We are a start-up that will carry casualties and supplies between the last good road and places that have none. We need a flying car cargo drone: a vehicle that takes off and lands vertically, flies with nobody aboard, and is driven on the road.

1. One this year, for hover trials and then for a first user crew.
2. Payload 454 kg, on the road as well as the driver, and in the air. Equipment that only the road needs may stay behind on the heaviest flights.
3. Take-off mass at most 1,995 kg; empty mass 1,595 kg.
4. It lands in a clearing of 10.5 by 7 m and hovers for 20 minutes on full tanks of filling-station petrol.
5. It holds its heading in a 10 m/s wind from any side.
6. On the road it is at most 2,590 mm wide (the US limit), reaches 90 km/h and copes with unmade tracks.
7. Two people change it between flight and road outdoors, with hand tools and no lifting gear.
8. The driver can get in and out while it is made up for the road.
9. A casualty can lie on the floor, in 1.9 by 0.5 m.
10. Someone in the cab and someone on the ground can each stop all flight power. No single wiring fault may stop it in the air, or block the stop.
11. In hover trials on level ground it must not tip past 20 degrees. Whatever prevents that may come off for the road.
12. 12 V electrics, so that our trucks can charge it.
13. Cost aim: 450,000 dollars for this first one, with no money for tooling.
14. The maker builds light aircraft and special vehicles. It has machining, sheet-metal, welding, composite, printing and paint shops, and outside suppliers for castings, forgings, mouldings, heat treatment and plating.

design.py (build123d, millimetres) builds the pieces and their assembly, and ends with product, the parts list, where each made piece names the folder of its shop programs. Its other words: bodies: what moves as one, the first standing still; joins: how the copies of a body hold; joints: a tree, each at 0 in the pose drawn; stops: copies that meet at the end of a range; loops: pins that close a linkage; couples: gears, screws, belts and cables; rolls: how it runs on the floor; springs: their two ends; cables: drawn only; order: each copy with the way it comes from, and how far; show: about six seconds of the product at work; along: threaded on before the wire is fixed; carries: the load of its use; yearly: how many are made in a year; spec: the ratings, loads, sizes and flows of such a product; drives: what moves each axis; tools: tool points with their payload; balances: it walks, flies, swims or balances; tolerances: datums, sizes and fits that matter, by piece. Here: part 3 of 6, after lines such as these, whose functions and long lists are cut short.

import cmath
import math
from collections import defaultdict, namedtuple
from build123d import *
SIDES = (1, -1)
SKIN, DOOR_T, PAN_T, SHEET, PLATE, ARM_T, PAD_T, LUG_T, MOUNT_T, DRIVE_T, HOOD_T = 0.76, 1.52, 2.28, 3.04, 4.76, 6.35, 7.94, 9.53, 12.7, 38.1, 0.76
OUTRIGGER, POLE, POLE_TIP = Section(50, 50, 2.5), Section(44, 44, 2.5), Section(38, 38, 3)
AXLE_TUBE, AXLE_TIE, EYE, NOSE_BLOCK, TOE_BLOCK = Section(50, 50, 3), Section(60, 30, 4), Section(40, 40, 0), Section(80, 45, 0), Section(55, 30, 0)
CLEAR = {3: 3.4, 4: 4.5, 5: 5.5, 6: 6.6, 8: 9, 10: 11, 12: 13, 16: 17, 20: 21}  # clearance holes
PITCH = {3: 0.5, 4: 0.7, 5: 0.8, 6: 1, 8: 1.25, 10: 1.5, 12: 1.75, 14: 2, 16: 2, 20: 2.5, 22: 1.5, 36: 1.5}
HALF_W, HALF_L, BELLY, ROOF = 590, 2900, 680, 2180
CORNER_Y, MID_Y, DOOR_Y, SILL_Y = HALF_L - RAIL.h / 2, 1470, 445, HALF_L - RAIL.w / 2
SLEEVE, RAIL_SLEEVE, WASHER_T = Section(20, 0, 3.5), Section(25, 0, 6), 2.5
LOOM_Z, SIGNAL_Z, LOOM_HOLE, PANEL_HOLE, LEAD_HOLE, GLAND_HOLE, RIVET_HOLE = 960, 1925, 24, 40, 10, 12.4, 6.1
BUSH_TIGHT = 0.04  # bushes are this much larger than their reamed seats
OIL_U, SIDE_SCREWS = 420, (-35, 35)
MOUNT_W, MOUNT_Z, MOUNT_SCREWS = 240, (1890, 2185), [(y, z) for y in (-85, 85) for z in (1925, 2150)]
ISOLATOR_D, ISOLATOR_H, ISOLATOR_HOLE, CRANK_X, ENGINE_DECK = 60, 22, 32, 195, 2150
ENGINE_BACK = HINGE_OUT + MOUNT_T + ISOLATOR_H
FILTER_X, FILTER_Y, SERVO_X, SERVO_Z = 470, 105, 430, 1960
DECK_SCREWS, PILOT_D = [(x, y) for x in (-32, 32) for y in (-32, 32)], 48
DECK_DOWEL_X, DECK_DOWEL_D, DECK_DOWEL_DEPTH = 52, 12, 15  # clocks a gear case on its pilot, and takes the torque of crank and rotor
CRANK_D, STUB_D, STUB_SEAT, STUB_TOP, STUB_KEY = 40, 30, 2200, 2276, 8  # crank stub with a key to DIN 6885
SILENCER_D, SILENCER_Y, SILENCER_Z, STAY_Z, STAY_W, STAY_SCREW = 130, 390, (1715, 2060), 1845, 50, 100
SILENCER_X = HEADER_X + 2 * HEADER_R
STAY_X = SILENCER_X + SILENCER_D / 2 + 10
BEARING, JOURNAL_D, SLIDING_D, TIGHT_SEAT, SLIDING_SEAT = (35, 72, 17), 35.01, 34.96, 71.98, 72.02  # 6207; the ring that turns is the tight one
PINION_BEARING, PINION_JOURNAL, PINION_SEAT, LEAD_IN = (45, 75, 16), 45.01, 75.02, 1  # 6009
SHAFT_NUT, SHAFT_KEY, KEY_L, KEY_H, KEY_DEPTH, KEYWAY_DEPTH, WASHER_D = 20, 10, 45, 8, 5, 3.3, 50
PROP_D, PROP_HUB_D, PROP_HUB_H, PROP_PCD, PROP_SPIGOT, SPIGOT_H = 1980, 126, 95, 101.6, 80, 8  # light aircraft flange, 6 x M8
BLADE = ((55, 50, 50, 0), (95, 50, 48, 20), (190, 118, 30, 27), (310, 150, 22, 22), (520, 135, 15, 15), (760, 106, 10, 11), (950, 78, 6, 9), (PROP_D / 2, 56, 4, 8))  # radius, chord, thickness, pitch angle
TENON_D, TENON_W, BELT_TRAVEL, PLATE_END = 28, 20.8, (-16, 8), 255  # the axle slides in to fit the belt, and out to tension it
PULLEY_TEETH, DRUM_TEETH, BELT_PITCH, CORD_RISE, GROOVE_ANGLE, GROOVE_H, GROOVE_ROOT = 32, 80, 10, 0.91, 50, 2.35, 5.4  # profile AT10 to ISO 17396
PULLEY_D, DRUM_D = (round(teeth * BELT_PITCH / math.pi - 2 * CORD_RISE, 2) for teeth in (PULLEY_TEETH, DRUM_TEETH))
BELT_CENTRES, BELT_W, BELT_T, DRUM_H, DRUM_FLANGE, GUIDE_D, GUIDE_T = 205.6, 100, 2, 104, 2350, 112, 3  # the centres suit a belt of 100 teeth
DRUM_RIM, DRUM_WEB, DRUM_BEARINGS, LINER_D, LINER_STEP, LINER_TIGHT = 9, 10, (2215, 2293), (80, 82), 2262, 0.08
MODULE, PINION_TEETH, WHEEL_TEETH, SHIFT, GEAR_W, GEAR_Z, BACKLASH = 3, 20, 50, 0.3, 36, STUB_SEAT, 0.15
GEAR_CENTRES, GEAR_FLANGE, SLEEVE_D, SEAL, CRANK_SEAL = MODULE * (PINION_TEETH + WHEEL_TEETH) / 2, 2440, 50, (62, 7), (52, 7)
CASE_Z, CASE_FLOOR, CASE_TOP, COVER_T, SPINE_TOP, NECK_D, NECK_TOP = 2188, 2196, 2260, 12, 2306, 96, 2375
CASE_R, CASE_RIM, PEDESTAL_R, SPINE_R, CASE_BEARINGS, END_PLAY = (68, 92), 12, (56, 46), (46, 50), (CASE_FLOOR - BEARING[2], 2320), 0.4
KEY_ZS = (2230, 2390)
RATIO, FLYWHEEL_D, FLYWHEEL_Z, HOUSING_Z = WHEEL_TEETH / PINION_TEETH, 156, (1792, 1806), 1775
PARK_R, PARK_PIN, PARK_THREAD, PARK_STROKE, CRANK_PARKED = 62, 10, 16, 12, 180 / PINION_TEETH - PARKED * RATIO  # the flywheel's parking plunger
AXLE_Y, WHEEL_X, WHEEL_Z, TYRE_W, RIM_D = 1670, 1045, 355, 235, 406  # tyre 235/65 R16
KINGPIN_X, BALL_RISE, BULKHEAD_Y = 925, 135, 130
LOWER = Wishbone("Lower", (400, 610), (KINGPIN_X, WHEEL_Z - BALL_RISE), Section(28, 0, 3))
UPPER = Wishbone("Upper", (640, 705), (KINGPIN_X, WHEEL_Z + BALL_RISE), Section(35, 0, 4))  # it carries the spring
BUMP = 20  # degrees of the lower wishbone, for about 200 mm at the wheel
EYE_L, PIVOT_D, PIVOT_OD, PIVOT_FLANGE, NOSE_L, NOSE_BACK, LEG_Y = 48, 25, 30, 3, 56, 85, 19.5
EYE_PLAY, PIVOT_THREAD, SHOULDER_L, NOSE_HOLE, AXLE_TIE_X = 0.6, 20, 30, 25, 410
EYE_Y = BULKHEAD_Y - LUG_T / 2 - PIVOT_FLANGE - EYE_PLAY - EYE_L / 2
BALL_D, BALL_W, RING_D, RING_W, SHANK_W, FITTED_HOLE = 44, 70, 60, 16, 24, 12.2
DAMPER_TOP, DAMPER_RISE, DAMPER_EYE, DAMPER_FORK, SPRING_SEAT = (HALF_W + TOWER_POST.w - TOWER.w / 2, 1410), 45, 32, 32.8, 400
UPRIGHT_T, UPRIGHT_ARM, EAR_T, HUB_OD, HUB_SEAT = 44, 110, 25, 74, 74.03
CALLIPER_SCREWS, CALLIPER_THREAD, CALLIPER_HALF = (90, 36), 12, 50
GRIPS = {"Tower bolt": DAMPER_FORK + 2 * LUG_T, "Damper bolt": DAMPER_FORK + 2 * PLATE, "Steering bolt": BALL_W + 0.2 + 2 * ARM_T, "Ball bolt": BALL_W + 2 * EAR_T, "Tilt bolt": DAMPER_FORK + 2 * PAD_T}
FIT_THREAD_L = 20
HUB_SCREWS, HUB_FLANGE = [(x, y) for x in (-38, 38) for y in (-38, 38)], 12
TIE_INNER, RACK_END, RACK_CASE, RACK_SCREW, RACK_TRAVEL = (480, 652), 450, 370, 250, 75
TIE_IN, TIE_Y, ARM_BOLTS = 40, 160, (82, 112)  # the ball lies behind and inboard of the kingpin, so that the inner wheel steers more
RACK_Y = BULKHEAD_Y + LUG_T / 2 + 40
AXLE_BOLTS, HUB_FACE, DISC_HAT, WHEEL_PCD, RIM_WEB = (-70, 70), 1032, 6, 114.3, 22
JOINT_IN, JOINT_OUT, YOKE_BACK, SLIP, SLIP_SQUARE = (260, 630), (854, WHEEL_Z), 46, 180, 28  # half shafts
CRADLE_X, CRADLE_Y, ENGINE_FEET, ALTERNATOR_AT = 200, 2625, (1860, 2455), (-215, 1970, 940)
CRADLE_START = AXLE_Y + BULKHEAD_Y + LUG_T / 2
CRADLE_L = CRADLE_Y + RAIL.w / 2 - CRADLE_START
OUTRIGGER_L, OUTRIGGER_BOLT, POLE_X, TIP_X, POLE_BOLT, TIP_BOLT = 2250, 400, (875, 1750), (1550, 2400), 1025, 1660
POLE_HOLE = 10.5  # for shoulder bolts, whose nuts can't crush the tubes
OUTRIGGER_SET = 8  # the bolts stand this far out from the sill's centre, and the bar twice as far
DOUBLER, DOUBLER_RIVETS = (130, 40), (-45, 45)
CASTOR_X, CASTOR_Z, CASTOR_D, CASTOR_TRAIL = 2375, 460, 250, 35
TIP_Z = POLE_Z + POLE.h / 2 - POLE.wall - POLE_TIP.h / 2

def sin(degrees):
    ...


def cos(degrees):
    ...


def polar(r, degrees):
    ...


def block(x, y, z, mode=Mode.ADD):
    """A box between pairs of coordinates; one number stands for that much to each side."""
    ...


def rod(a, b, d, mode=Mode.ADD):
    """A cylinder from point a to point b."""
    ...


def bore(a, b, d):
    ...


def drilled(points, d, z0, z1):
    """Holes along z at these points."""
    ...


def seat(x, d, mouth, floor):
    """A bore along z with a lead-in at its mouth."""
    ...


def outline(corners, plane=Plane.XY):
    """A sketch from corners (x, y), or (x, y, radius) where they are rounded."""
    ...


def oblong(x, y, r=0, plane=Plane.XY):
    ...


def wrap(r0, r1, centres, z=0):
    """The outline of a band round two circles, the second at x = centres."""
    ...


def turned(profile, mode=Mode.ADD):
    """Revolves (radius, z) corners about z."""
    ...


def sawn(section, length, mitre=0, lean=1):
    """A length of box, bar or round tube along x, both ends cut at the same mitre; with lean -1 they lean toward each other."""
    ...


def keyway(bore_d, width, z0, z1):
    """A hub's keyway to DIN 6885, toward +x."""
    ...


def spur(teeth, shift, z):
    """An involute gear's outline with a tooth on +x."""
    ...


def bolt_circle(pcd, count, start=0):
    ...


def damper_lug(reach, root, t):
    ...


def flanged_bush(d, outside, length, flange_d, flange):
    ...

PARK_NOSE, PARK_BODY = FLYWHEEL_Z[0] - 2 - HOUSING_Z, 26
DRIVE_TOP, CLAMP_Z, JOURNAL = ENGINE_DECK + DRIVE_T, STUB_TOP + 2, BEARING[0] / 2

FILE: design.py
AXLE_FOOT, TENON_Z, AXLE_TOP = ENGINE_DECK - 32, DRIVE_TOP - 30, DRUM_BEARINGS[1] + BEARING[2]
DRAW_Z = DRIVE_TOP - 16


def belt_grooves(d, teeth):
    root, half = d / 2 - GROOVE_H, GROOVE_ROOT / 2
    mouth = half + GROOVE_H * sin(GROOVE_ANGLE / 2) / cos(GROOVE_ANGLE / 2)
    with BuildSketch(Plane.XY.offset(STUB_SEAT)) as grooves:
        with PolarLocations(0, teeth):
            Polygon((root, -half), (d / 2, -mouth), (d / 2, mouth), (root, half), align=None)
    extrude(grooves.sketch, DRUM_H, mode=Mode.SUBTRACT)


def drive_plate_outline():
    return outline([(-62, -66, 60), (PLATE_END, -48, 30), (PLATE_END, 48, 30), (-62, 66, 60)], Plane.XY.offset(ENGINE_DECK))


def belt_slot():
    """Its straight sides are as long as the tenon's flats and their whole travel."""
    (slack, tight), flats = BELT_TRAVEL, math.ceil(math.sqrt(TENON_D ** 2 - TENON_W ** 2))
    with BuildSketch() as slot:
        SlotCenterToCenter(flats + tight - slack, CLEAR[SHAFT_NUT])
    return Pos(BELT_CENTRES + (slack + tight) / 2, 0, ENGINE_DECK) * slot.face()


def make_drive_plate():
    """Deep enough that thrust and belt pull tilt the drum by under 0.2 degrees. A draw screw in its end tensions the belt, to 2.8 kN on the axle when cold."""
    with BuildPart() as plate:
        extrude(drive_plate_outline(), DRIVE_T, dir=(0, 0, 1))
        drilled([(0, 0)], PILOT_D, ENGINE_DECK, DRIVE_TOP)
        drilled(DECK_SCREWS, CLEAR[8], ENGINE_DECK, DRIVE_TOP)
        extrude(belt_slot(), DRIVE_T, mode=Mode.SUBTRACT)
        bore((BELT_CENTRES, 0, DRAW_Z), (PLATE_END, 0, DRAW_Z), CLEAR[8])
    return plate.part


def make_drum_axle():
    thread, low, top = SHAFT_NUT / 2, AXLE_FOOT, AXLE_TOP + 32
    with BuildPart() as axle:
        turned([(0, low), (thread - 2, low), (thread, low + 2), (thread, TENON_Z), (TENON_D / 2, TENON_Z), (TENON_D / 2, DRIVE_TOP), (34, DRIVE_TOP), (34, DRIVE_TOP + 8), (22.5, DRIVE_TOP + 8),
                (22.5, DRUM_BEARINGS[0]), (SLIDING_D / 2, DRUM_BEARINGS[0]), (SLIDING_D / 2, AXLE_TOP - 2), (SLIDING_D / 2 - 1, AXLE_TOP - 1), (thread, AXLE_TOP - 1), (thread, top - 2), (thread - 2, top), (0, top)])
        for s in SIDES:  # flats that slide in the drive plate's slot
            block(TENON_D, (s * TENON_W / 2, s * TENON_D), (TENON_Z, DRIVE_TOP), Mode.SUBTRACT)
        bore((-TENON_D, 0, DRAW_Z), (TENON_D, 0, DRAW_Z), 8)
    return axle.part


SPACER_L = DRUM_BEARINGS[1] - DRUM_BEARINGS[0] - BEARING[2]


def make_bearing_spacer():
    with BuildPart() as spacer:
        turned([(JOURNAL + 0.25, 0), (22.5, 0), (22.5, SPACER_L), (JOURNAL + 0.25, SPACER_L)])
    return spacer.part


DRUM_POCKET, FLANGE_TAP = (DRUM_H - DRUM_WEB) / 2, 22
DRUM_DRAINS, DRAIN_D, DRUM_HUB_D, PROP_SCREWS = bolt_circle(178, 12), 25, 100, bolt_circle(PROP_PCD, 6, 30)
LINER_Z, LINER_BORE = (DRUM_BEARINGS[0] - 2, DRUM_FLANGE + SPIGOT_H), 66
PULLEY_HOLES, PULLEY_HOLE, WELL_D, GUIDE_SCREWS, GUIDE_TAP = bolt_circle(67, 6, 30), 16, 44, bolt_circle(67, 6), 13


def make_drum():
    r, hub, low, top = DRUM_D / 2, PROP_HUB_D / 2 - 1, STUB_SEAT, STUB_SEAT + DRUM_H
    lower, upper = (d / 2 for d in LINER_D)
    with BuildPart() as drum:
        turned([(lower, low), (r, low), (r, top), (hub, top), (hub, DRUM_FLANGE), (upper + LEAD_IN, DRUM_FLANGE), (upper, DRUM_FLANGE - LEAD_IN), (upper, LINER_STEP), (lower, LINER_STEP)])
        turned([(DRUM_HUB_D / 2, low), (r - DRUM_RIM, low), (r - DRUM_RIM, low + DRUM_POCKET), (DRUM_HUB_D / 2, low + DRUM_POCKET)], Mode.SUBTRACT)
        turned([(hub, top - DRUM_POCKET), (r - DRUM_RIM, top - DRUM_POCKET), (r - DRUM_RIM, top), (hub, top)], Mode.SUBTRACT)
        belt_grooves(DRUM_D, DRUM_TEETH)
        drilled(DRUM_DRAINS, DRAIN_D, low, top)
        drilled(PROP_SCREWS, 8, DRUM_FLANGE - FLANGE_TAP, DRUM_FLANGE)
    return drum.part

def make_drum_liner():
    """Steel, so that the bearings stay tight when the drum is hot; it is still tight in the drum at 100 C. The drum lifts it by its step, and its end centres the propeller.
    Its seats close by 0.04 as it is shrunk in."""
    (low, top), (lower, upper), spigot = LINER_Z, ((d + LINER_TIGHT) / 2 for d in LINER_D), PROP_SPIGOT / 2 - 0.02
    ring, shoulders = TIGHT_SEAT / 2, (DRUM_BEARINGS[0] + BEARING[2], DRUM_BEARINGS[1])
    with BuildPart() as liner:
        turned([(ring + LEAD_IN, low), (lower - LEAD_IN, low), (lower, low + LEAD_IN), (lower, LINER_STEP), (upper, LINER_STEP), (upper, DRUM_FLANGE), (spigot, DRUM_FLANGE), (spigot, top - LEAD_IN), (spigot - LEAD_IN, top),
                (ring + LEAD_IN, top), (ring, top - LEAD_IN), (ring, shoulders[1]), (LINER_BORE / 2, shoulders[1]), (LINER_BORE / 2, shoulders[0]), (ring, shoulders[0]), (ring, low + LEAD_IN)])
    return liner.part


def make_crank_pulley():
    r, low, top = PULLEY_D / 2, STUB_SEAT, STUB_SEAT + DRUM_H
    with BuildPart() as pulley:
        turned([(STUB_D / 2 + 0.8, low), (r, low), (r, top), (WELL_D / 2, top), (WELL_D / 2, CLAMP_Z), (STUB_D / 2, CLAMP_Z), (STUB_D / 2, low + 0.8)])
        belt_grooves(PULLEY_D, PULLEY_TEETH)
        keyway(STUB_D, STUB_KEY, low, CLAMP_Z)
        drilled(PULLEY_HOLES, PULLEY_HOLE, low, top)
        for face, way in ((low, 1), (top, -1)):
            drilled(GUIDE_SCREWS, 4, face, face + way * GUIDE_TAP)
    return pulley.part


def make_pulley_flange():
    """One on each end of the pulley keeps the belt on its track; its rim flares to lead the belt in."""
    with BuildPart() as flange:
        turned([(WELL_D / 2, 0), (PULLEY_D / 2 + 2, 0), (GUIDE_D / 2, 1), (GUIDE_D / 2, GUIDE_T), (WELL_D / 2, GUIDE_T)])
        drilled(PULLEY_HOLES, PULLEY_HOLE, 0, GUIDE_T)
        drilled(GUIDE_SCREWS, CLEAR[4], 0, GUIDE_T)
    return flange.part


def make_belt():  # its teeth are left out
    with BuildPart() as belt:
        for t, mode in ((BELT_T, Mode.ADD), (0, Mode.SUBTRACT)):
            extrude(wrap(PULLEY_D / 2 + t, DRUM_D / 2 + t, BELT_CENTRES, STUB_SEAT + (DRUM_H - BELT_W) / 2), BELT_W, mode=mode)
    return belt.part


# ---- Gear reduction, 2.5 : 1, which turns the sense round
# It is filled with 0.4 litres of synthetic 75W-90, up to the level plug at the middle of the teeth. The rotor's wash cools it, and its joint takes flange sealant.

RIM_R = [r - CASE_RIM / 2 for r in CASE_R]


def on_rim(end, degrees):
    x, y = polar(RIM_R[end], degrees)
    return x + end * GEAR_CENTRES, y


COVER_SCREWS = [on_rim(0, a) for a in (110, 180, 250)] + [on_rim(1, a) for a in (-95, -32, 32, 95)]
COVER_DOWELS, JACKING_HOLES = [on_rim(0, 145), on_rim(1, -64)], [on_rim(0, 215), on_rim(1, 64)]
CASE_SCREW_Z, FLANGE_FOOT, WHEEL_TOP = CASE_FLOOR - 10, CASE_BEARINGS[1] + BEARING[2], CASE_BEARINGS[1] - SPACER_L
COVER_TAP, DOWEL_DEPTH, WHEEL_BORE, DOWEL_HOLE, DECK_DOWEL_HOLE = 18, 10, JOURNAL_D + 0.03, 5.98, DECK_DOWEL_D - 0.03
WHEEL_HOLES, WHEEL_HOLE, WHEEL_HUB_D, WHEEL_RIM_D, WHEEL_POCKET, BONDED_T = bolt_circle(90, 8, 22.5), 22, SLEEVE_D + 6, 122, 12, 1
SHAFT_TOP, FLANGE_TOP = GEAR_FLANGE - 4, GEAR_FLANGE + SPIGOT_H
PINION_RING_Z, CAP_D, CAP_Z = CLAMP_Z - 1 - PINION_BEARING[2], 66, 2295
OIL_PLUG, OIL_PLUG_PITCH, OIL_PLUG_X, OIL_PLUG_ZS = 10, 1, GEAR_CENTRES + CASE_R[1], (CASE_FLOOR + 6, GEAR_Z + GEAR_W / 2 + 5)  # drain and level


def make_gear_case():
    with BuildPart() as case:
        extrude(wrap(*PEDESTAL_R, GEAR_CENTRES, ENGINE_DECK), CASE_Z - ENGINE_DECK)
        extrude(wrap(*CASE_R, GEAR_CENTRES, CASE_Z), CASE_TOP - CASE_Z)
        extrude(wrap(CASE_R[0] - CASE_RIM, CASE_R[1] - CASE_RIM, GEAR_CENTRES, CASE_FLOOR), CASE_TOP - CASE_FLOOR, mode=Mode.SUBTRACT)
        drilled([(0, 0)], PILOT_D, ENGINE_DECK, CASE_FLOOR)
        seat(0, CRANK_SEAL[0], CASE_FLOOR, CASE_FLOOR - CRANK_SEAL[1])
        seat(GEAR_CENTRES, SLIDING_SEAT, CASE_FLOOR, CASE_BEARINGS[0])
        drilled([(GEAR_CENTRES, 0)], SEAL[0], CASE_BEARINGS[0] - 4, CASE_FLOOR)
        drilled(DECK_SCREWS, CLEAR[8], ENGINE_DECK, CASE_FLOOR)
        drilled(DECK_SCREWS, 15, CASE_SCREW_Z, CASE_FLOOR)
        drilled(COVER_SCREWS, 6, CASE_TOP - COVER_TAP, CASE_TOP)
        drilled(COVER_DOWELS, DOWEL_HOLE, CASE_TOP - DOWEL_DEPTH, CASE_TOP)
        drilled([(DECK_DOWEL_X, 0)], DECK_DOWEL_HOLE, ENGINE_DECK, ENGINE_DECK + DECK_DOWEL_DEPTH)
        for z in OIL_PLUG_ZS:
            bore((OIL_PLUG_X - CASE_RIM - 2, 0, z), (OIL_PLUG_X, 0, z), OIL_PLUG)
    return case.part


def make_gear_cover():
    """It slides over both outer rings. Lift pulls the rotor shaft up through its end play, against the shoulder in the neck."""
    with BuildPart() as cover:
        extrude(wrap(*CASE_R, GEAR_CENTRES, CASE_TOP), COVER_T)
        extrude(wrap(*SPINE_R, GEAR_CENTRES, CASE_TOP), SPINE_TOP - CASE_TOP)
        rod((GEAR_CENTRES, 0, CASE_TOP), (GEAR_CENTRES, 0, NECK_TOP), NECK_D)
        seat(GEAR_CENTRES, SEAL[0], NECK_TOP, CASE_TOP)
        seat(GEAR_CENTRES, SLIDING_SEAT, CASE_TOP, FLANGE_FOOT + END_PLAY)
        seat(0, PINION_SEAT, CASE_TOP, CLAMP_Z + 1)
        drilled([(0, 0)], CAP_D, CASE_TOP, CAP_Z)
        drilled([(0, 0)], 12, CAP_Z, SPINE_TOP)
        for points, d in ((COVER_SCREWS, CLEAR[6]), (COVER_DOWELS, 6.02), (JACKING_HOLES, 6)):
            drilled(points, d, CASE_TOP, CASE_TOP + COVER_T)
    return cover.part


def make_pinion():
    """Its hub runs in a bearing in the cover, so that the teeth don't hang on the crank's end."""
    journal, teeth_top = PINION_JOURNAL / 2, GEAR_Z + GEAR_W
    with BuildPart() as pinion:
        extrude(spur(PINION_TEETH, SHIFT, GEAR_Z), GEAR_W)
        turned([(0, teeth_top), (journal + 3, teeth_top), (journal + 3, PINION_RING_Z), (journal, PINION_RING_Z), (journal, CLAMP_Z - LEAD_IN), (journal - LEAD_IN, CLAMP_Z), (0, CLAMP_Z)])
        drilled([(0, 0)], STUB_D, STUB_SEAT, CLAMP_Z)
        keyway(STUB_D, STUB_KEY, STUB_SEAT, CLAMP_Z)
    return pinion.part


def make_gear_wheel():
    with BuildPart() as wheel:
        extrude(spur(WHEEL_TEETH, -SHIFT, GEAR_Z), GEAR_W)
        rod((0, 0, GEAR_Z), (0, 0, WHEEL_TOP), WHEEL_HUB_D)
        for z in (GEAR_Z, GEAR_Z + GEAR_W - WHEEL_POCKET):
            turned([(WHEEL_HUB_D / 2, z), (WHEEL_RIM_D / 2, z), (WHEEL_RIM_D / 2, z + WHEEL_POCKET), (WHEEL_HUB_D / 2, z + WHEEL_POCKET)], Mode.SUBTRACT)
        seat(0, WHEEL_BORE, GEAR_Z, WHEEL_TOP)
        keyway(BEARING[0], SHAFT_KEY, GEAR_Z, WHEEL_TOP)
        drilled(WHEEL_HOLES, WHEEL_HOLE, GEAR_Z, GEAR_Z + GEAR_W)
    return wheel.part


def make_rotor_shaft():
    thread, tight, sliding, low, top = SHAFT_NUT / 2, JOURNAL_D / 2, SLIDING_D / 2, CASE_BEARINGS[0], SHAFT_TOP + 32
    with BuildPart() as shaft:
        turned([(0, low), (tight - 1, low), (tight, low + 1), (tight, CASE_FLOOR), (22.5, CASE_FLOOR), (22.5, GEAR_Z), (tight, GEAR_Z), (tight, FLANGE_FOOT - 1), (sliding, FLANGE_FOOT - 1),
                (sliding, SHAFT_TOP - 3), (sliding - 1, SHAFT_TOP - 2), (thread, SHAFT_TOP - 2), (thread, top - 2), (thread - 2, top), (0, top)])
        with BuildSketch(Plane.YZ.offset(JOURNAL - KEY_DEPTH)):
            with Locations([(0, z) for z in KEY_ZS]):
                SlotOverall(KEY_L + 0.2, SHAFT_KEY, rotation=90)
        extrude(amount=KEY_H, mode=Mode.SUBTRACT)
    return shaft.part


def make_key():
    with BuildPart() as key:
        with BuildSketch():
            SlotOverall(KEY_L, SHAFT_KEY - 0.02)
        extrude(amount=KEY_H)
    return key.part


def make_rotor_flange():
    hub, sleeve, spigot = PROP_HUB_D / 2 - 1, SLEEVE_D / 2, PROP_SPIGOT / 2 - 0.02
    with BuildPart() as flange:
        turned([(JOURNAL + 0.8, FLANGE_FOOT), (sleeve - 1, FLANGE_FOOT), (sleeve, FLANGE_FOOT + 2), (sleeve, GEAR_FLANGE - 40), (hub - 22, GEAR_FLANGE - 16), (hub, GEAR_FLANGE - 16), (hub, GEAR_FLANGE),
                (spigot, GEAR_FLANGE), (spigot, FLANGE_TOP - 1), (spigot - 1, FLANGE_TOP), (WASHER_D / 2 + 1, FLANGE_TOP), (WASHER_D / 2 + 1, SHAFT_TOP), (JOURNAL, SHAFT_TOP), (JOURNAL, FLANGE_FOOT + 0.8)])
        keyway(BEARING[0], SHAFT_KEY, FLANGE_FOOT, SHAFT_TOP)
        drilled(PROP_SCREWS, 8, GEAR_FLANGE - 16, GEAR_FLANGE)
    return flange.part


def lip_seal(d, outside, width):
    r, case = d / 2, outside / 2
    with BuildPart() as seal:
        turned([(r, 1), (r + 3, 4), (case - 1.5, 4), (case - 1.5, 0), (case, 0), (case, width), (r + 2, width), (r, 3)])
    return seal.part


def make_shaft_seal():
    return lip_seal(SLEEVE_D, *SEAL)


def make_crank_seal():
    return lip_seal(CRANK_D, *CRANK_SEAL)


def make_bonded_seal():
    with BuildPart() as seal:
        turned([(4.35, 0), (7, 0), (7, BONDED_T), (4.35, BONDED_T)])
    return seal.part


def make_breather():
    with BuildPart() as plug:
        turned([(0, -9), (6, -9), (6, 0), (10, 0), (10, 16, 3), (0, 16)])
    return plug.part


def make_oil_plug():
    with BuildPart() as plug:
        rod((0, 0, -8), (0, 0, 0), OIL_PLUG)
        hex_socket(5, 0, 4)
    return plug.part


# ---- Propeller

def make_propeller_hub():
    r = PROP_HUB_D / 2
    with BuildPart() as hub:
        turned([(PROP_SPIGOT / 2, 0), (r, 0), (r, 46), (r - 2, 47.5), (r, 49), (r, PROP_HUB_H, 3), (26, PROP_HUB_H), (15, PROP_HUB_H + 12), (15, PROP_HUB_H + 65, 4), (0, PROP_HUB_H + 65), (0, 45), (PROP_SPIGOT / 2, 45)])
        for s in SIDES:
            rod((s * 50, 0, 50), (s * 85, 0, 50), 64)
            bore((s * BLADE[0][0], 0, 50), (s * 85, 0, 50), BLADE[0][1])
        drilled(PROP_SCREWS, 8.4, 0, PROP_HUB_H)
    return hub.part


def blade(hand):
    """Along x, its leading edge raised toward hand * y."""
    def section(x, chord, thick, angle):
        blunt = 0.45 * (1 - thick / chord)
        points = [(chord / 2 * cos(a), thick / 2 * sin(a) * (1 + blunt * cos(a)) + 0.03 * (chord - thick) * sin(a) ** 2) for a in range(0, 360, 30)]
        return Face(Wire([Edge.make_spline([Vector(x, hand * (y * cos(angle) - z * sin(angle)), y * sin(angle) + z * cos(angle)) for y, z in points], periodic=True, parameters=list(range(13)))]))

    with BuildPart() as wing:
        rod((BLADE[0][0], 0, 0), (BLADE[1][0] + 3, 0, 0), BLADE[0][1])
        loft([section(BLADE[1][0], 44, 42, BLADE[1][3])] + [section(*row) for row in BLADE[2:]])
    return wing.part


def make_ccw_blade():
    return blade(1)


def make_cw_blade():
    return blade(-1)


# ================================================================ Ground module; wheel parts are drawn about z, measured from the vehicle's centre line

def reach(bone):
    return math.dist(bone.pivot, bone.ball)


def leg_run(bone):
    """A wishbone leg's length and mitre."""
    along, across = reach(bone) - NOSE_BACK - NOSE_L - EYE.w / 2, EYE_Y - LEG_Y
    return math.hypot(along, across), math.degrees(math.atan2(across, along))


def damper_foot(bump):
    """Where the damper's lower eye lies, as x + iz, when the lower wishbone has risen by so many degrees."""
    a, b, c, d = (complex(*p) for p in (LOWER.pivot, LOWER.ball, UPPER.pivot, UPPER.ball))
    ball = a + (b - a) * cmath.rect(1, math.radians(bump))
    span, upper = abs(ball - c), reach(UPPER)
    angle = cmath.phase(ball - c) + math.acos((span ** 2 + upper ** 2 - (2 * BALL_RISE) ** 2) / (2 * span * upper))
    return c + cmath.rect(1, angle) * complex(upper - NOSE_BACK - NOSE_L / 2, DAMPER_RISE)


DAMPER_L = abs(damper_foot(0) - complex(*DAMPER_TOP))
STROKE = DAMPER_L - abs(damper_foot(BUMP) - complex(*DAMPER_TOP))
TIE_L = math.dist((TIE_INNER[0], RACK_Y, TIE_INNER[1]), (KINGPIN_X - TIE_IN, TIE_Y, WHEEL_Z))
HALF_SHAFT_L = math.dist(JOINT_IN, JOINT_OUT)
UPRIGHT_IN, UPRIGHT_OUT = KINGPIN_X - UPRIGHT_T / 2, KINGPIN_X + UPRIGHT_T / 2


def make_bulkhead():
    (lx, lz), (ux, uz) = LOWER.pivot, UPPER.pivot
    half = [(lx - 80, 610, 30), (lx - 30, lz - 36, 25), (lx + 35, lz - 36, 25), (ux + 36, uz - 60, 25), (ux + 36, uz + 36, 30), (HALF_W + 14, uz + 36, 20), (HALF_W + 8, BELLY, 4)]
    with BuildPart() as plate:
        extrude(outline(half + [(-x, z, r) for x, z, r in half[::-1]]), LUG_T)
        drilled([(s * x, z) for s in SIDES for x, z in (LOWER.pivot, UPPER.pivot)], PIVOT_OD, 0, LUG_T)
        drilled([(s * RACK_SCREW, TIE_INNER[1]) for s in SIDES], CLEAR[10], 0, LUG_T)
    return plate.part


AXLE_TUBE_L = 2 * BULKHEAD_Y - LUG_T


def make_axle_tube():
    with BuildPart() as tube:
        sawn(AXLE_TUBE, AXLE_TUBE_L)
        drilled([(AXLE_TUBE_L / 2 + y, 0) for y in AXLE_BOLTS], SLEEVE.w, -AXLE_TUBE.h, AXLE_TUBE.h)
    return tube.part


def make_axle_tie():
    """Joins the bulkheads over a lower pivot, and takes its braking load."""
    with BuildPart() as tube:
        sawn(AXLE_TIE, AXLE_TUBE_L)
    return tube.part


def make_cradle_rail():
    with BuildPart() as tube:
        sawn(AXLE_TUBE, CRADLE_L)
        drilled([(y - CRADLE_START, 0) for y in (*ENGINE_FEET, CRADLE_Y)], SLEEVE.w, -AXLE_TUBE.h, AXLE_TUBE.h)
    return tube.part


TOE_L, TOE_OFF = 40, RACK_Y - BULKHEAD_Y - LUG_T / 2 - TOE_BLOCK.w / 2


def make_toe_block():
    with BuildPart() as solid:
        sawn(TOE_BLOCK, TOE_L)
        bore((0, TOE_OFF, 0), (TOE_L, TOE_OFF, 0), 14)
    return solid.part


SHOULDER_OUT = LUG_T + PIVOT_FLANGE + 2 * EYE_PLAY
SOCKET_X = EYE_L - SHOULDER_L + SHOULDER_OUT


def make_wishbone_eye():
    """The screw's shoulder sits in a socket at the far end, so that its thread isn't bent."""
    with BuildPart() as eye:
        sawn(EYE, EYE_L)
        bore((0, 0, 0), (EYE_L, 0, 0), PIVOT_THREAD)
        bore((SOCKET_X, 0, 0), (EYE_L, 0, 0), PIVOT_D)
    return eye.part


def make_wishbone_nose():
    with BuildPart() as nose:
        sawn(NOSE_BLOCK, NOSE_L)
        bore((NOSE_L / 2, -NOSE_BLOCK.w, 0), (NOSE_L / 2, NOSE_BLOCK.w, 0), NOSE_HOLE)
    return nose.part


def wishbone_leg(bone):
    with BuildPart() as leg:
        sawn(bone.leg, *leg_run(bone))
    return leg.part


def make_lower_leg():
    return wishbone_leg(LOWER)


def make_upper_leg():
    return wishbone_leg(UPPER)


def make_wishbone_lug():
    return damper_lug(DAMPER_RISE - NOSE_BLOCK.h / 2, NOSE_L - 8, PLATE)


def make_pivot_bush():
    return flanged_bush(PIVOT_D + 0.03, PIVOT_OD + BUSH_TIGHT, LUG_T, 38, PIVOT_FLANGE)


def make_shoulder_screw():
    thread, shoulder, end = PIVOT_THREAD / 2, PIVOT_D / 2 - 0.02, -SHOULDER_L - 27
    with BuildPart() as screw:
        turned([(0, end), (thread - 1, end), (thread, end + 1), (thread, -SHOULDER_L), (shoulder - 0.4, -SHOULDER_L), (shoulder, 0.4 - SHOULDER_L), (shoulder, 0), (18, 0), (18, 16), (0, 16)])
        hex_socket(12, 16, 10)
    return screw.part


def fitted_bolt(name):
    """Its plain shank runs through the whole joint, and ends in the washer under the nut."""
    grip = math.ceil(GRIPS[name])
    end = -grip - FIT_THREAD_L
    with BuildPart() as bolt:
        turned([(0, end), (5, end), (6, end + 1), (6, -grip), (5.99, -grip), (5.99, 0), (9, 0), (9, 12), (0, 12)])
        hex_socket(10, 12, 6.6)
    return bolt.part


def make_tower_bolt():
    return fitted_bolt("Tower bolt")


def make_damper_bolt():
    return fitted_bolt("Damper bolt")


def make_steering_bolt():
    return fitted_bolt("Steering bolt")


def make_ball_bolt():
    return fitted_bolt("Ball bolt")


def make_tilt_bolt():
    return fitted_bolt("Tilt bolt")


def ball_ring():
    """A rod end's eye round the origin, its bore along y."""
    rod((0, -RING_W / 2, 0), (0, RING_W / 2, 0), RING_D)
    Sphere(BALL_D / 2 + 0.05, rotation=(90, 0, 0), mode=Mode.SUBTRACT)


def make_rod_end():
    """Its shank carries the wheel's load in bending, so it has no thread: it is welded to the wishbone's nose."""
    neck, root = 17, NOSE_BLOCK.h / 2
    with BuildPart() as end:
        extrude(outline([(-24, -neck), (-24, neck), (-NOSE_BACK, root), (-NOSE_BACK, -root)], Plane.XZ), SHANK_W / 2, both=True)
        ball_ring()
    return end.part


def make_rod_end_ball():
    with BuildPart() as ball:
        Sphere(BALL_D / 2)
        rod((0, 0, -BALL_W / 2), (0, 0, BALL_W / 2), 21)
        drilled([(0, 0)], 12.1, -BALL_W, BALL_W)
    return ball.part


def make_tie_rod_ball():
    return make_rod_end_ball()


def make_tie_rod():
    """From the outer eye at the origin to the inner socket along -x."""
    with BuildPart() as link:
        rod((-20, 0, 0), (-TIE_L + 10, 0, 0), 15)
        rod((-70, 0, 0), (-TIE_L + 50, 0, 0), 22)
        rod((-TIE_L + 30, 0, 0), (-TIE_L - 4, 0, 0), 36)
        ball_ring()
        with Locations((-TIE_L, 0, 0)):
            Sphere(14.05, rotation=(0, 90, 0), mode=Mode.SUBTRACT)
    return link.part


def make_tie_rod_stud():
    neck = TIE_INNER[0] - RACK_END
    with BuildPart() as stud:
        Sphere(14)
        turned([(0, -neck - 22), (7, -neck - 22), (7, -neck), (11, -neck), (11, 6 - neck), (6, 8 - neck), (6, 0), (0, 0)])
    return stud.part


UPRIGHT_WAIST, UPRIGHT_BODY, UPRIGHT_EAR, UPRIGHT_SIDE = BALL_W / 2 + 0.1, BALL_RISE - 55, BALL_RISE + 20, BALL_W / 2 + EAR_T
UPRIGHT_HEEL, UPRIGHT_FILLET = ARM_BOLTS[1] + 14, 8


def upright_outline():
    """The calliper is screwed to its +x end, and the steering arms to its -x end."""
    ear = [(UPRIGHT_SIDE, UPRIGHT_WAIST, UPRIGHT_FILLET), (UPRIGHT_SIDE, UPRIGHT_EAR, 6), (UPRIGHT_WAIST, UPRIGHT_EAR, 2), (UPRIGHT_WAIST, UPRIGHT_BODY, 12)]
    half = [(UPRIGHT_ARM, CALLIPER_HALF, 6), (UPRIGHT_SIDE, CALLIPER_HALF, UPRIGHT_FILLET), *ear[1:], *[(-x, y, r) for x, y, r in ear[::-1]], (-UPRIGHT_HEEL, UPRIGHT_WAIST, 2)]
    return outline(half + [(x, -y, r) for x, y, r in half[::-1]])


def make_upright():
    with BuildPart() as upright:
        extrude(upright_outline(), UPRIGHT_T)
        drilled([(0, 0)], HUB_SEAT, 0, UPRIGHT_T)
        drilled(HUB_SCREWS, CLEAR[10], 0, UPRIGHT_T)
        drilled([(CALLIPER_SCREWS[0], s * CALLIPER_SCREWS[1]) for s in SIDES], CLEAR[CALLIPER_THREAD], 0, UPRIGHT_T)
        for s in SIDES:
            bore((-UPRIGHT_ARM, s * BALL_RISE, UPRIGHT_T / 2), (UPRIGHT_ARM, s * BALL_RISE, UPRIGHT_T / 2), FITTED_HOLE)
        for x in ARM_BOLTS:
            bore((-x, -BALL_W, UPRIGHT_T / 2), (-x, BALL_W, UPRIGHT_T / 2), FITTED_HOLE)
    return upright.part


def make_steering_arm():
    """One above the upright's heel and one below it hold the tie rod's ball in double shear. Drawn from the kingpin."""
    half, root = UPRIGHT_T / 2, UPRIGHT_SIDE + UPRIGHT_FILLET + 1
    with BuildPart() as arm:
        extrude(outline([(-half, root, 4), (half, root, 4), (half, UPRIGHT_HEEL + 2, 10), (6 - TIE_IN, TIE_Y + 26, 18), (-26 - TIE_IN, TIE_Y, 18)]), ARM_T)
        drilled([(0, y) for y in ARM_BOLTS] + [(-TIE_IN, TIE_Y)], FITTED_HOLE, 0, ARM_T)
    return arm.part


def make_hub_bearing():
    with BuildPart() as ring:
        turned([(25.05, UPRIGHT_IN), (HUB_OD / 2 - 1, UPRIGHT_IN), (HUB_OD / 2, UPRIGHT_IN + 1), (HUB_OD / 2, UPRIGHT_OUT), (40, UPRIGHT_OUT), (40, UPRIGHT_OUT + 40), (25.05, UPRIGHT_OUT + 40)])
        extrude(oblong((-52, 52), (-52, 52), 14, Plane.XY.offset(UPRIGHT_OUT)), HUB_FLANGE)
        drilled([(0, 0)], 50.1, UPRIGHT_OUT, UPRIGHT_OUT + HUB_FLANGE)
        drilled(HUB_SCREWS, 10, UPRIGHT_OUT, UPRIGHT_OUT + HUB_FLANGE)
    return ring.part


HUB_IN = JOINT_OUT[0] + YOKE_BACK


def make_hub():
    with BuildPart() as hub:
        turned([(13, HUB_IN), (25, HUB_IN), (25, UPRIGHT_OUT + 40.1), (32, UPRIGHT_OUT + 40.1), (32, HUB_FACE - 12), (70, HUB_FACE - 12), (70, HUB_FACE), (33.5, HUB_FACE), (33.5, HUB_FACE + 16), (26, HUB_FACE + 16), (26, HUB_FACE), (13, HUB_FACE)])
        for x, y in bolt_circle(WHEEL_PCD, 5):
            rod((x, y, HUB_FACE), (x, y, HUB_FACE + DISC_HAT + RIM_WEB + 15), 12)
    return hub.part


def make_brake_disc():
    with BuildPart() as disc:
        turned([(33.6, HUB_FACE), (72, HUB_FACE), (72, 985), (140, 985), (140, 1000), (78, 1000), (78, HUB_FACE + DISC_HAT), (33.6, HUB_FACE + DISC_HAT)])
        drilled(bolt_circle(WHEEL_PCD, 5), CLEAR[12], HUB_FACE, HUB_FACE + DISC_HAT)
    return disc.part


def make_calliper():
    x, y = CALLIPER_SCREWS
    with BuildPart() as calliper:
        extrude(oblong((x - 14, 165), (-CALLIPER_HALF, CALLIPER_HALF), 14, Plane.XY.offset(UPRIGHT_OUT)), 984.5 - UPRIGHT_OUT)
        extrude(oblong((x + 5, 165), (-CALLIPER_HALF, CALLIPER_HALF), 14, Plane.XY.offset(984.5)), 36)
        drilled([(0, 0)], 286, 984.5, 1000.5)
        drilled([(x, -y), (x, y)], CALLIPER_THREAD, UPRIGHT_OUT, UPRIGHT_OUT + 25)
    return calliper.part


def make_rim():
    r, face, inner, outer = RIM_D / 2, HUB_FACE + DISC_HAT, WHEEL_X - 100, WHEEL_X + 100
    with BuildPart() as rim:
        turned([(33.6, face), (85, face), (r - 12, outer - 45), (r - 12, inner), (r + 17, inner), (r + 17, inner + 8), (r, inner + 8), (r, outer - 8), (r + 17, outer - 8), (r + 17, outer), (r - 14, outer),
                (r - 22, outer - 22), (82, face + RIM_WEB + 14), (76, face + RIM_WEB), (33.6, face + RIM_WEB)])
        for a in range(0, 360, 45):
            extrude(outline([(*polar(98, a - 9), 6), (*polar(176, a - 16), 10), (*polar(176, a + 16), 10), (*polar(98, a + 9), 6)], Plane.XY.offset(face)), outer - face, mode=Mode.SUBTRACT)
        drilled(bolt_circle(WHEEL_PCD, 5), CLEAR[12], face, face + RIM_WEB)
    return rim.part


def make_tyre():
    r, bead, half = WHEEL_Z, RIM_D / 2, TYRE_W / 2
    wall = [(bead, 92), (bead + 18, 92), (bead + 45, half, 30), (r - 45, half, 60), (r, half - 20, 25)]
    tread = [(r - depth, z + dz) for z in (60, 20, -20, -60) for depth, dz in ((0, 5), (8, 4), (8, -4), (0, -5))]
    with BuildPart() as tyre:
        turned([(c[0], WHEEL_X + c[1], *c[2:]) for c in wall + tread + [(c[0], -c[1], *c[2:]) for c in wall[::-1]]])
    return tyre.part


def damper_eye(z):
    rod((0, -DAMPER_EYE / 2, z), (0, DAMPER_EYE / 2, z), 38)
    bore((0, -DAMPER_EYE, z), (0, DAMPER_EYE, z), 12.1)


DAMPER_TUBE, SPRING_TOP = DAMPER_L - STROKE - 80, DAMPER_L - 80


def make_damper_body():
    """From the lower eye at the origin up z."""
    with BuildPart() as body:
        turned([(0, 15), (12, 15), (12, 45), (28, 55), (28, SPRING_SEAT - 12), (44, SPRING_SEAT - 12), (44, SPRING_SEAT), (28, SPRING_SEAT), (28, DAMPER_TUBE), (11.05, DAMPER_TUBE), (11.05, DAMPER_TUBE - 20),
                (23.05, DAMPER_TUBE - 20), (23.05, 70), (0, 70)])
        damper_eye(0)
    return body.part


def make_damper_rod():
    """The piston meets the gland at full droop, and the spring cap meets the body at full bump."""
    with BuildPart() as stem:
        turned([(0, DAMPER_TUBE - 45), (23, DAMPER_TUBE - 45), (23, DAMPER_TUBE - 20), (11, DAMPER_TUBE - 20), (11, SPRING_TOP), (44, SPRING_TOP), (44, SPRING_TOP + 8), (12, SPRING_TOP + 25), (12, DAMPER_L - 15), (0, DAMPER_L - 15)])
        damper_eye(DAMPER_L)
    return stem.part


def make_coil_spring():
    wire, coils, r = 14, 14, 36
    height = SPRING_TOP - SPRING_SEAT - wire
    with BuildPart() as spring:
        with BuildLine() as path:
            Helix(height / coils, height, r, center=(0, 0, wire / 2))
        with BuildSketch(Plane(path.line @ 0, z_dir=path.line % 0)):
            Circle(wire / 2)
        sweep(path=path.line, is_frenet=True)
    return spring.part


def make_steering_rack():
    """About its bar, which lies along x; the feet point to -y."""
    foot = BULKHEAD_Y + LUG_T / 2 - RACK_Y
    with BuildPart() as rack:
        rod((-RACK_CASE, 0, 0), (RACK_CASE, 0, 0), 50)
        rod((20, 62, -18), (190, 62, -18), 84)  # motor and angle sensors
        block((190, 225), (0, 95), (-50, 24))
        for s in SIDES:
            block((s * RACK_SCREW - 18, s * RACK_SCREW + 18), (foot, 0), 20)
            bore((s * RACK_SCREW, foot, 0), (s * RACK_SCREW, foot + 22, 0), 10)
        bore((-RACK_CASE, 0, 0), (RACK_CASE, 0, 0), 26.1)
    return rack.part


def make_rack_bar():
    with BuildPart() as bar:
        rod((-RACK_END, 0, 0), (RACK_END, 0, 0), 26)
        for s in SIDES:
            bore((s * RACK_END, 0, 0), (s * (RACK_END - 28), 0, 0), 14)
    return bar.part


OUTPUT_FACE, ENGINE_FOOT_Z, SUMP_Z, ALTERNATOR_L = JOINT_IN[0] - YOKE_BACK, BELLY + PLATE + ISOLATOR_H, BELLY + 32, 135


def make_road_engine():
    """A low air-cooled flat four behind its automatic transaxle. Its fan draws from the open front of the bay, and two ducts lead the hot air aft under the belly."""
    z, (front, rear), axis = JOINT_IN[1], ENGINE_FEET, 855
    with BuildPart() as unit:
        rod((-150, AXLE_Y, z + 20), (150, AXLE_Y, z + 20), 200)  # differential
        extrude(oblong((-140, 140), (MID_Y + 60, 1900), 40, Plane.XY.offset(SUMP_Z)), 270)
        rod((0, 1860, axis), (0, 1990, axis), 300)  # torque converter
        extrude(oblong((-150, 150), (1980, rear + 40), 30, Plane.XY.offset(SUMP_Z)), 280)
        extrude(oblong((-450, 450), (750, 1000), 60, Plane.XZ.offset(-2060)), 90)  # fan housing
        extrude(oblong((-440, 440), (770, 950), 30, Plane.XZ.offset(-2420)), 370)  # shrouds over the cylinders
        for s in SIDES:
            bore((s * 310, 1970, 875), (s * 310, 2030, 875), 200)  # air inlet
            extrude(outline([(2150, 800), (2150, 700, 60), (2280, 560, 80), (2560, 560), (2560, 690), (2400, 700, 20), (2400, 800)], Plane.YZ.offset(s * 345)), 100, both=True)
            block((s * 250, s * 440), (2460, 2560), (565, 680), Mode.SUBTRACT)  # air outlet
            for y in ENGINE_FEET:
                block((s * 120, s * (CRADLE_X + 35)), (y - 33, y + 33), (ENGINE_FOOT_Z, ENGINE_FOOT_Z + MOUNT_T))
                block((s * 120, s * (CRADLE_X - 38)), (y - 33, y + 33), (ENGINE_FOOT_Z, ENGINE_FOOT_Z + 50))
            bore((s * 150, AXLE_Y, z), (s * 100, AXLE_Y, z), 44.1)
        rod((-280, rear + 80, axis), (280, rear + 80, axis), 110)  # silencer
        rod((0, rear + 80, axis), (0, rear + 80, BELLY - 60), 45)  # tailpipe
        bore((0, rear + 80, BELLY), (0, rear + 80, BELLY - 60), 41)
        drilled([(s * CRADLE_X, y) for s in SIDES for y in (front, rear)], ISOLATOR_HOLE, ENGINE_FOOT_Z, ENGINE_FOOT_Z + MOUNT_T)
    return unit.part


def make_alternator():
    """On the fan housing, in which the fans' belt drives it."""
    with BuildPart() as alternator:
        turned([(0, 0), (45, 0), (58, 15), (58, 105), (48, 110), (48, ALTERNATOR_L, 6), (0, ALTERNATOR_L)])
    return alternator.part


YOKE_SCREW_X, OUTPUT_FLAT = 174, 27


def spline(z0, z1, play=0, mode=Mode.ADD):
    """Straight-sided, ISO 14 6 x 26 x 32, with a tooth on y."""
    with BuildSketch(Plane.XY.offset(z0)) as teeth:
        with PolarLocations(0, 3):
            Rectangle(6 + play, 40)
        Circle((32 + play) / 2, mode=Mode.INTERSECT)
        Circle((26 + play) / 2)
    extrude(teeth.sketch, z1 - z0, mode=mode)


def make_transaxle_output():
    with BuildPart() as output:
        turned([(0, 100.1), (22, 100.1), (22, 150.1), (30, 150.1), (30, OUTPUT_FACE), (0, OUTPUT_FACE)])
        spline(OUTPUT_FACE - 55, OUTPUT_FACE, 0.08, Mode.SUBTRACT)
        block(20, (-31, -OUTPUT_FLAT), (YOKE_SCREW_X - 10, YOKE_SCREW_X + 10), Mode.SUBTRACT)
        bore((0, -OUTPUT_FLAT, YOKE_SCREW_X), (0, 0, YOKE_SCREW_X), 8)
    return output.part


def yoke():
    """A universal joint's fork behind the origin on -z, its ears on x."""
    rod((0, 0, -YOKE_BACK), (0, 0, 10 - YOKE_BACK), 64)
    for s in SIDES:
        extrude(outline([(-15, -YOKE_BACK), (15, -YOKE_BACK), (15, 15, 14), (-15, 15, 14)], Plane.YZ.offset(s * 26)), s * 10)
    bore((-40, 0, 0), (40, 0, 0), 14.05)


def make_inner_yoke():
    """Its spline slides into the transaxle by hand; the tip of a screw in its dimple keeps it there."""
    dimple = YOKE_SCREW_X - JOINT_IN[0]
    with BuildPart() as fork:
        yoke()
        spline(-YOKE_BACK - 50, -YOKE_BACK)
        bore((0, -OUTPUT_FLAT, dimple), (0, -6, dimple), 8.4)
    return fork.part


def make_outer_yoke():
    seat = JOINT_OUT[0] - HUB_FACE
    with BuildPart() as fork:
        yoke()
        rod((0, 0, -YOKE_BACK), (0, 0, seat + 2), 26)  # spline
        rod((0, 0, seat + 2), (0, 0, seat - 32), SHAFT_NUT)
    return fork.part


def make_shaft_tube():
    half = SLIP_SQUARE / 2 + 0.05
    with BuildPart() as tube:
        yoke()
        rod((0, 0, -YOKE_BACK), (0, 0, -SLIP - 130), 46)
        block(half, half, (-SLIP - 130, -YOKE_BACK - 10), Mode.SUBTRACT)
    return tube.part


def make_slip_shaft():
    with BuildPart() as shaft:
        yoke()
        block(SLIP_SQUARE / 2, SLIP_SQUARE / 2, (SLIP - HALF_SHAFT_L, -YOKE_BACK))
    return shaft.part

def make_joint_cross():
    with BuildPart() as cross:
        Box(24, 24, 18)
        for x, y in ((1, 0), (0, 1)):
            rod((-36 * x, -36 * y, 0), (36 * x, 36 * y, 0), 14)
            rod((-25.9 * x, -25.9 * y, 0), (25.9 * x, 25.9 * y, 0), 17)
    return cross.part


# ================================================================ Outriggers

def pinned_tube(section, span, holes, rivets=()):
    with BuildPart() as tube:
        sawn(section, span[1] - span[0])
        for x, y, d in holes:
            drilled([(x - span[0], y)], d, -section.h, section.h)
        for x in rivets:
            bore((x - span[0], 0, 0), (x - span[0], section.w, 0), RIVET_HOLE)
    return tube.part


def make_outrigger_bar():
    holes = [(s * x, y, d) for s in SIDES for x, y, d in ((OUTRIGGER_BOLT, -OUTRIGGER_SET, SLEEVE.w), (POLE_BOLT, 0, POLE_HOLE))]
    return pinned_tube(OUTRIGGER, (-OUTRIGGER_L / 2, OUTRIGGER_L / 2), holes, [s * OUTRIGGER_BOLT + x for s in SIDES for x in DOUBLER_RIVETS])


def make_outrigger_doubler():
    length, width = DOUBLER
    with BuildPart() as plate:
        extrude(oblong((-length / 2, length / 2), (-width / 2, width / 2), 5), SHEET)
        drilled([(x, 0) for x in DOUBLER_RIVETS], RIVET_HOLE, 0, SHEET)
    return plate.part


def make_outrigger_pole():
    return pinned_tube(POLE, POLE_X, [(POLE_BOLT, 0, POLE_HOLE), (TIP_BOLT, 0, POLE_HOLE)])


def make_outrigger_tip():
    return pinned_tube(POLE_TIP, TIP_X, [(TIP_BOLT, 0, POLE_HOLE), (CASTOR_X, 0, SLEEVE.w)])


def shoulder_bolt(length):
    with BuildPart() as bolt:
        turned([(0, -length - 13), (3.4, -length - 13), (4, -length - 12.4), (4, -length), (4.98, -length), (4.98, 0), (8, 0), (8, 7), (0, 7)])
        hex_socket(5, 7, 4)
    return bolt.part


def make_pole_bolt():
    return shoulder_bolt(OUTRIGGER.h)


def make_tip_bolt():
    return shoulder_bolt(POLE.h)


CASTOR_DROP = TIP_Z - POLE_TIP.h / 2 - CASTOR_Z


def make_castor_stem():
    with BuildPart() as stem:
        turned([(0, -30), (16, -30), (16, -24.1), (10, -24.1), (10, -8), (30, -8), (30, 0), (6, 0), (6, POLE_TIP.h + 17), (0, POLE_TIP.h + 17)])
    return stem.part


def make_castor_fork():
    with BuildPart() as fork:
        extrude(oblong((-34, 40), (-48, 48), 6, Plane.XY.offset(-24)), 15.9)
        for s in SIDES:
            extrude(outline([(-28, -12), (34, -12), (CASTOR_TRAIL + 20, -CASTOR_DROP - 18, 14), (CASTOR_TRAIL - 18, -CASTOR_DROP - 18, 14)], Plane.XZ.offset(s * 43)), s * 5)
        rod((CASTOR_TRAIL, -56, -CASTOR_DROP), (CASTOR_TRAIL, 56, -CASTOR_DROP), 16)
        drilled([(0, 0)], 20.1, -24, 0)
    return fork.part


def make_castor_wheel():
    with BuildPart() as wheel:
        turned([(8.05, -42.9), (16, -42.9), (16, -15), (46, -15), (55, -30), (55, 30), (46, 15), (16, 15), (16, 42.9), (8.05, 42.9)])
    return wheel.part


def make_castor_tyre():
    with BuildPart() as tyre:
        turned([(55, -30), (75, -40, 15), (CASTOR_D / 2, -40, 32), (CASTOR_D / 2, 40, 32), (75, 40, 15), (55, 30)])
    return tyre.part


# ================================================================ Standard parts

def hex_socket(across, top, depth):
    add(Pos(0, 0, top - depth) * Solid.extrude(Face(Wire.make_polygon(bolt_circle(across / cos(30), 6))), (0, 0, depth)), mode=Mode.SUBTRACT)


def standard(name):
    """A screw, nut, washer, dowel or rivet by its catalogue name."""
    kind, size = name.split()
    d, length = (*map(float, size.lstrip("M").split("x")), 0)[:2]
    shank = [(0, -length), (d / 2 - 0.4, -length), (d / 2, 0.4 - length), (d / 2, 0)]
    with BuildPart() as part:
        if kind == "ISO4762":
            head, key = {3: (5.5, 2.5), 4: (7, 3), 6: (10, 5), 8: (13, 6), 10: (16, 8), 12: (18, 10)}[d]
            turned(shank + [(head / 2, 0), (head / 2, d), (0, d)])
            hex_socket(key, d, 0.55 * d)
        elif kind == "ISO7380":
            head, key = {4: (7.6, 2.5), 5: (9.5, 3), 6: (10.5, 4), 8: (14, 5)}[d]
            turned(shank + [(head / 2, 0), (head / 2, 0.15 * d), (0.62 * key, 0.55 * d), (0, 0.55 * d)])
            hex_socket(key, 0.55 * d, 0.35 * d)
        elif kind in ("ISO4032", "ISO4035", "ISO7040"):
            across, height = {6: (10, 5.2), 8: (13, 6.8), 10: (16, 8.4), 12: (18, 10.8), 16: (24, 14.8), 20: (30, 18)}[d]
            with BuildSketch():
                RegularPolygon(across / 2, 6, major_radius=False)
            extrude(amount=d / 2 if kind == "ISO4035" else height)
            if kind == "ISO7040":
                rod((0, 0, height), (0, 0, height + 0.3 * d), 0.9 * across)
            drilled([(0, 0)], d, 0, 2 * d)
        elif kind == "ISO7089":
            outside, t = {12: (24, WASHER_T), 16: (30, 3)}[d]
            turned([(CLEAR[d] / 2, 0), (outside / 2, 0), (outside / 2, t), (CLEAR[d] / 2, t)])
        elif kind == "ISO2338":
            turned([(0, 0), (0.4 * d, 0), (d / 2, 0.1 * d), (d / 2, length - 0.1 * d), (0.4 * d, length), (0, length)])
        else:
            turned([(0, -length - 0.6 * d), (0.875 * d, -length), (d / 2, -length), (d / 2, 0), (0.875 * d, 0), (0, 0.6 * d)])
    return part.part


# ================================================================ Pieces

TAN, BLACK, GREY, WHITE, STEEL_BLUE = "#b3a57f paint", "#1c1c1e paint", "#48494b paint", "#e4e7ea paint", "#7c8a99 paint"
ALLOY, SHEET_ALLOY, TUBE_STEEL, SHAFT_STEEL, GEAR_STEEL = "aluminium 6061-T6", "aluminium 5052-H32", "structural steel S355", "alloy steel 42CrMo4", "case-hardening steel 16MnCr5"
PIECES = {}


def thread(d, a, b, male=False, pitch=None):
    return {"male": male, "d": d, "pitch": pitch or PITCH[d], "from": list(a), "to": list(b)}


def made(material, finish, *names, **more):
    for name in names:
        PIECES[name] = {"folder": name.lower().replace(" ", "_"), "material": material, "finish": finish, **more}


def bought(what, *parts):
    """parts: (name, material, finish, grams, threads ...)"""
    for name, material, finish, grams, *threads in parts:
        PIECES[name] = {"bought": what, "material": material, "finish": finish, "grams": grams, **({"threads": threads} if threads else {})}


made(ALLOY, TAN, "Floor rail", "Roof rail", "Cross member", "End sill", "Cradle member", "Seat member", "Aerial member", "Firewall member", "Hatch member", "Floor bearer", "Track bearer", "Rail sleeve",
     "Front post", "Middle post", "Rear hinge post", "Rear latch post", "Hinge post", "Latch post", "End waist rail",
     "Middle waist rail", "Brace", "Hinge stub", "Clevis lug", "Corner quadrant", "Middle quadrant", "Post quadrant", "Quadrant pad", "Lashing eye",
     "Tower post", "Tower gusset", "Tower web", "Tower beam", "Tower lug", "Corner boom", "Middle boom", "Corner strut", "Middle strut",
     "Corner tip gusset", "Middle tip gusset", "Corner foot gusset", "Middle foot gusset", "Foot", "Hinge block", "Swivel block", "Mount plate", "Tank boss", "Tank outlet",
     "Bracket stub", "Outer gusset", "Inner gusset", "Outer lobe", "Inner lobe", "Tilt plate", "Tilt cheek", "Horn lug", "Tilt knuckle", "Swivel lug",
     "Door rail", "Hinge stile", "Latch stile", "Side door rail", "Side hinge stile", "Side latch stile")
made(ALLOY, WHITE, "Nose side lattice", "Nose top lattice")
made(SHEET_ALLOY, TAN, "Side skin", "Rear skin", "Roof skin", "Drip cap", "Belly skin", "Side door", "Rear door", "Tank pan", "Tank back", "Hood packer")
made(SHEET_ALLOY, "aluminium", "Cab floor", "Cargo floor", "Tail floor", "Tread plate", "Controller tray", "Controller lid", "Battery clamp")
made("PC", "clear", "Nose side pane", "Nose top pane", "Cab pane", "Rear pane", "Door pane", "Cab skylight", "Rear skylight")
made("PA12", TAN, "Nose cap")
made("stainless steel 304", "stainless steel", "Engine hood", "Hood side", "Hood rib", "Thick washer", "Mount washer", "Shaft washer")
made("FR4", "green plastic", "Flight controller")
made(SHAFT_STEEL, "zinc steel", "Hinge pin", "Tilt pin", "Drum axle", "Rotor shaft", "Rotor flange")
made("steel C45", "blackened steel", "Drum liner")
made("mild steel S235", GREY, "Exhaust loop", "Silencer stay")
made(ALLOY, "black anodised aluminium", "Drum", "Drive plate")
made(ALLOY, "aluminium", "Gear case", "Gear cover", "Bearing spacer", "Arm sleeve", "Power plate")
made(GEAR_STEEL, "steel", "Pinion", "Gear wheel")
made(TUBE_STEEL, GREY, "Bulkhead", "Axle tube", "Axle tie", "Axle sleeve", "Cradle rail", "Toe block", "Wishbone eye", "Wishbone nose", "Lower leg", "Upper leg", "Wishbone lug", "Steering arm")
made("aluminium 7075-T6", "black anodised aluminium", "Upright", "Crank pulley", "Pulley flange")
made(ALLOY, STEEL_BLUE, "Outrigger bar", "Outrigger sleeve", "Outrigger doubler")
made(ALLOY, BLACK, "Outrigger pole", "Outrigger tip", "Tip sleeve", "Console base", "Console post", "Dash plate")

AL, STEEL = "aluminium A356", "steel C45"
bought("two-stroke flat-four petrol aero motor, 82 kW and 120 N m at 6500 rpm, with injection, controller, crank encoder, starter and 12 V generator",
       ("Lift engine", AL, "#77787a paint", 35700, *[thread(10, (ENGINE_BACK, y, z), (ENGINE_BACK + 28, y, z)) for y, z in MOUNT_SCREWS],
        *[thread(8, (CRANK_X + x, y, ENGINE_DECK), (CRANK_X + x, y, ENGINE_DECK - 24)) for x, y in DECK_SCREWS],
        *[thread(8, (STAY_X, s * STAY_SCREW, STAY_Z), (STAY_X - 20, s * STAY_SCREW, STAY_Z)) for s in SIDES],
        thread(PARK_THREAD, (CRANK_X, -PARK_R, HOUSING_Z), (CRANK_X, -PARK_R, HOUSING_Z + PARK_NOSE), pitch=1.5)),
       ("Crankshaft", SHAFT_STEEL, "steel", 1300, thread(10, (0, 0, STUB_TOP), (0, 0, STUB_TOP - 30))),
       ("Intake", AL, BLACK, 5500, *[thread(4, (SERVO_X, 0, SERVO_Z + s * 48), (SERVO_X - 14, 0, SERVO_Z + s * 48)) for s in SIDES]),
       ("Throttle spindle", "stainless steel 304", "steel", 7), ("Air filter", "PA6", "#a9c6dc plastic", 80))
bought("throttle servo 12 V, 2 N m rated, 4 N m peak, with potentiometer", ("Throttle servo", AL, "#e8501e paint", 260), ("Throttle shaft", STEEL, "steel", 30))
bought("indexing plunger M16 x 1.5 with 10 mm pin, latched in both positions, with position sensor",
       ("Plunger body", "stainless steel 304", "stainless steel", 75, thread(PARK_THREAD, (0, 0, 0), (0, 0, PARK_NOSE), True, 1.5)), ("Plunger pin", "stainless steel 420", "blackened steel", 55))
bought("two-stroke silencer with its band, left or right hand",
       *[(f"{hand} silencer", "mild steel S235", GREY, 2600, thread(8, (STAY_X - SILENCER_X, 0, STAY_Z), (STAY_X - SILENCER_X - 18, 0, STAY_Z))) for hand in ("Left", "Right")],
       ("Silencer band", "stainless steel 304", "stainless steel", 55))
bought("stepped exhaust band clamp 58 to 50, with graphite sealing ring", ("Exhaust clamp", "stainless steel 304", "stainless steel", 140))
bought("two-blade carbon propeller, 78 inch, fixed pitch", ("Propeller hub", ALLOY, "aluminium", 2200), ("CCW blade", "carbon fibre", "#1b1c20 plastic", 1400), ("CW blade", "carbon fibre", "#1b1c20 plastic", 1400))
bought("half of a two-part oil-resistant engine mount 60 x 22, with steel sleeve", ("Isolator", "rubber CR", "black rubber", 105))
bought("sealed ball bearing 6207-2RS C4, 35 x 72 x 17", ("Bearing inner", "bearing steel 100Cr6", "steel", 120), ("Bearing outer", "bearing steel 100Cr6", "steel", 170))
bought("open ball bearing 6009 C3, 45 x 75 x 16", ("Pinion bearing inner", "bearing steel 100Cr6", "steel", 105), ("Pinion bearing outer", "bearing steel 100Cr6", "steel", 135))
bought("endless toothed belt 100 AT10/1000, high-performance grade with steel cords", ("Belt", "TPU", "black rubber", 730))
bought("parallel key DIN 6885 A 10 x 8 x 45", ("Key", STEEL, "steel", 27))
bought("radial shaft seal 50 x 62 x 7", ("Shaft seal", "rubber FKM", "black rubber", 12))
bought("radial shaft seal 40 x 52 x 7", ("Crank seal", "rubber FKM", "black rubber", 10))
bought("bonded sealing washer 8.7 x 14 x 1, steel with FKM lip", ("Bonded seal", STEEL, "zinc steel", 1))
bought("oil filler and breather plug M12", ("Breather", "brass C360", "brass", 45, thread(12, (0, 0, 0), (0, 0, -9), True)))
bought("magnetic screw plug DIN 906 M10 x 1, coated with sealant", ("Oil plug", STEEL, "zinc steel", 4, thread(OIL_PLUG, (0, 0, 0), (0, 0, -8), True, OIL_PLUG_PITCH)))
bought("flanged bronze bush 20 x 25 x 25", ("Hinge bush", "phosphor bronze", "bronze", 78))
bought("plain bronze bush 20 x 25 x 25", ("Foot bush", "phosphor bronze", "bronze", 39))
bought("flanged bronze bush 25 x 30 x 12", ("Pivot bush", "phosphor bronze", "bronze", 35))
bought("hardened ball lock pin 20 x 100", ("Lock pin", "stainless steel 420", "stainless steel", 320))
bought("two-stroke oil tank 1 litre with cap and inserts", ("Oil tank", "HDPE", "white plastic", 220, *[thread(6, (u, 0, 0), (u, 20, 0)) for u in SIDE_SCREWS]))
bought("rectifier and regulator 12 V 20 A", ("Regulator", AL, "aluminium", 300, *[thread(6, (u, 0, 0), (u, 17, 0)) for u in SIDE_SCREWS]))
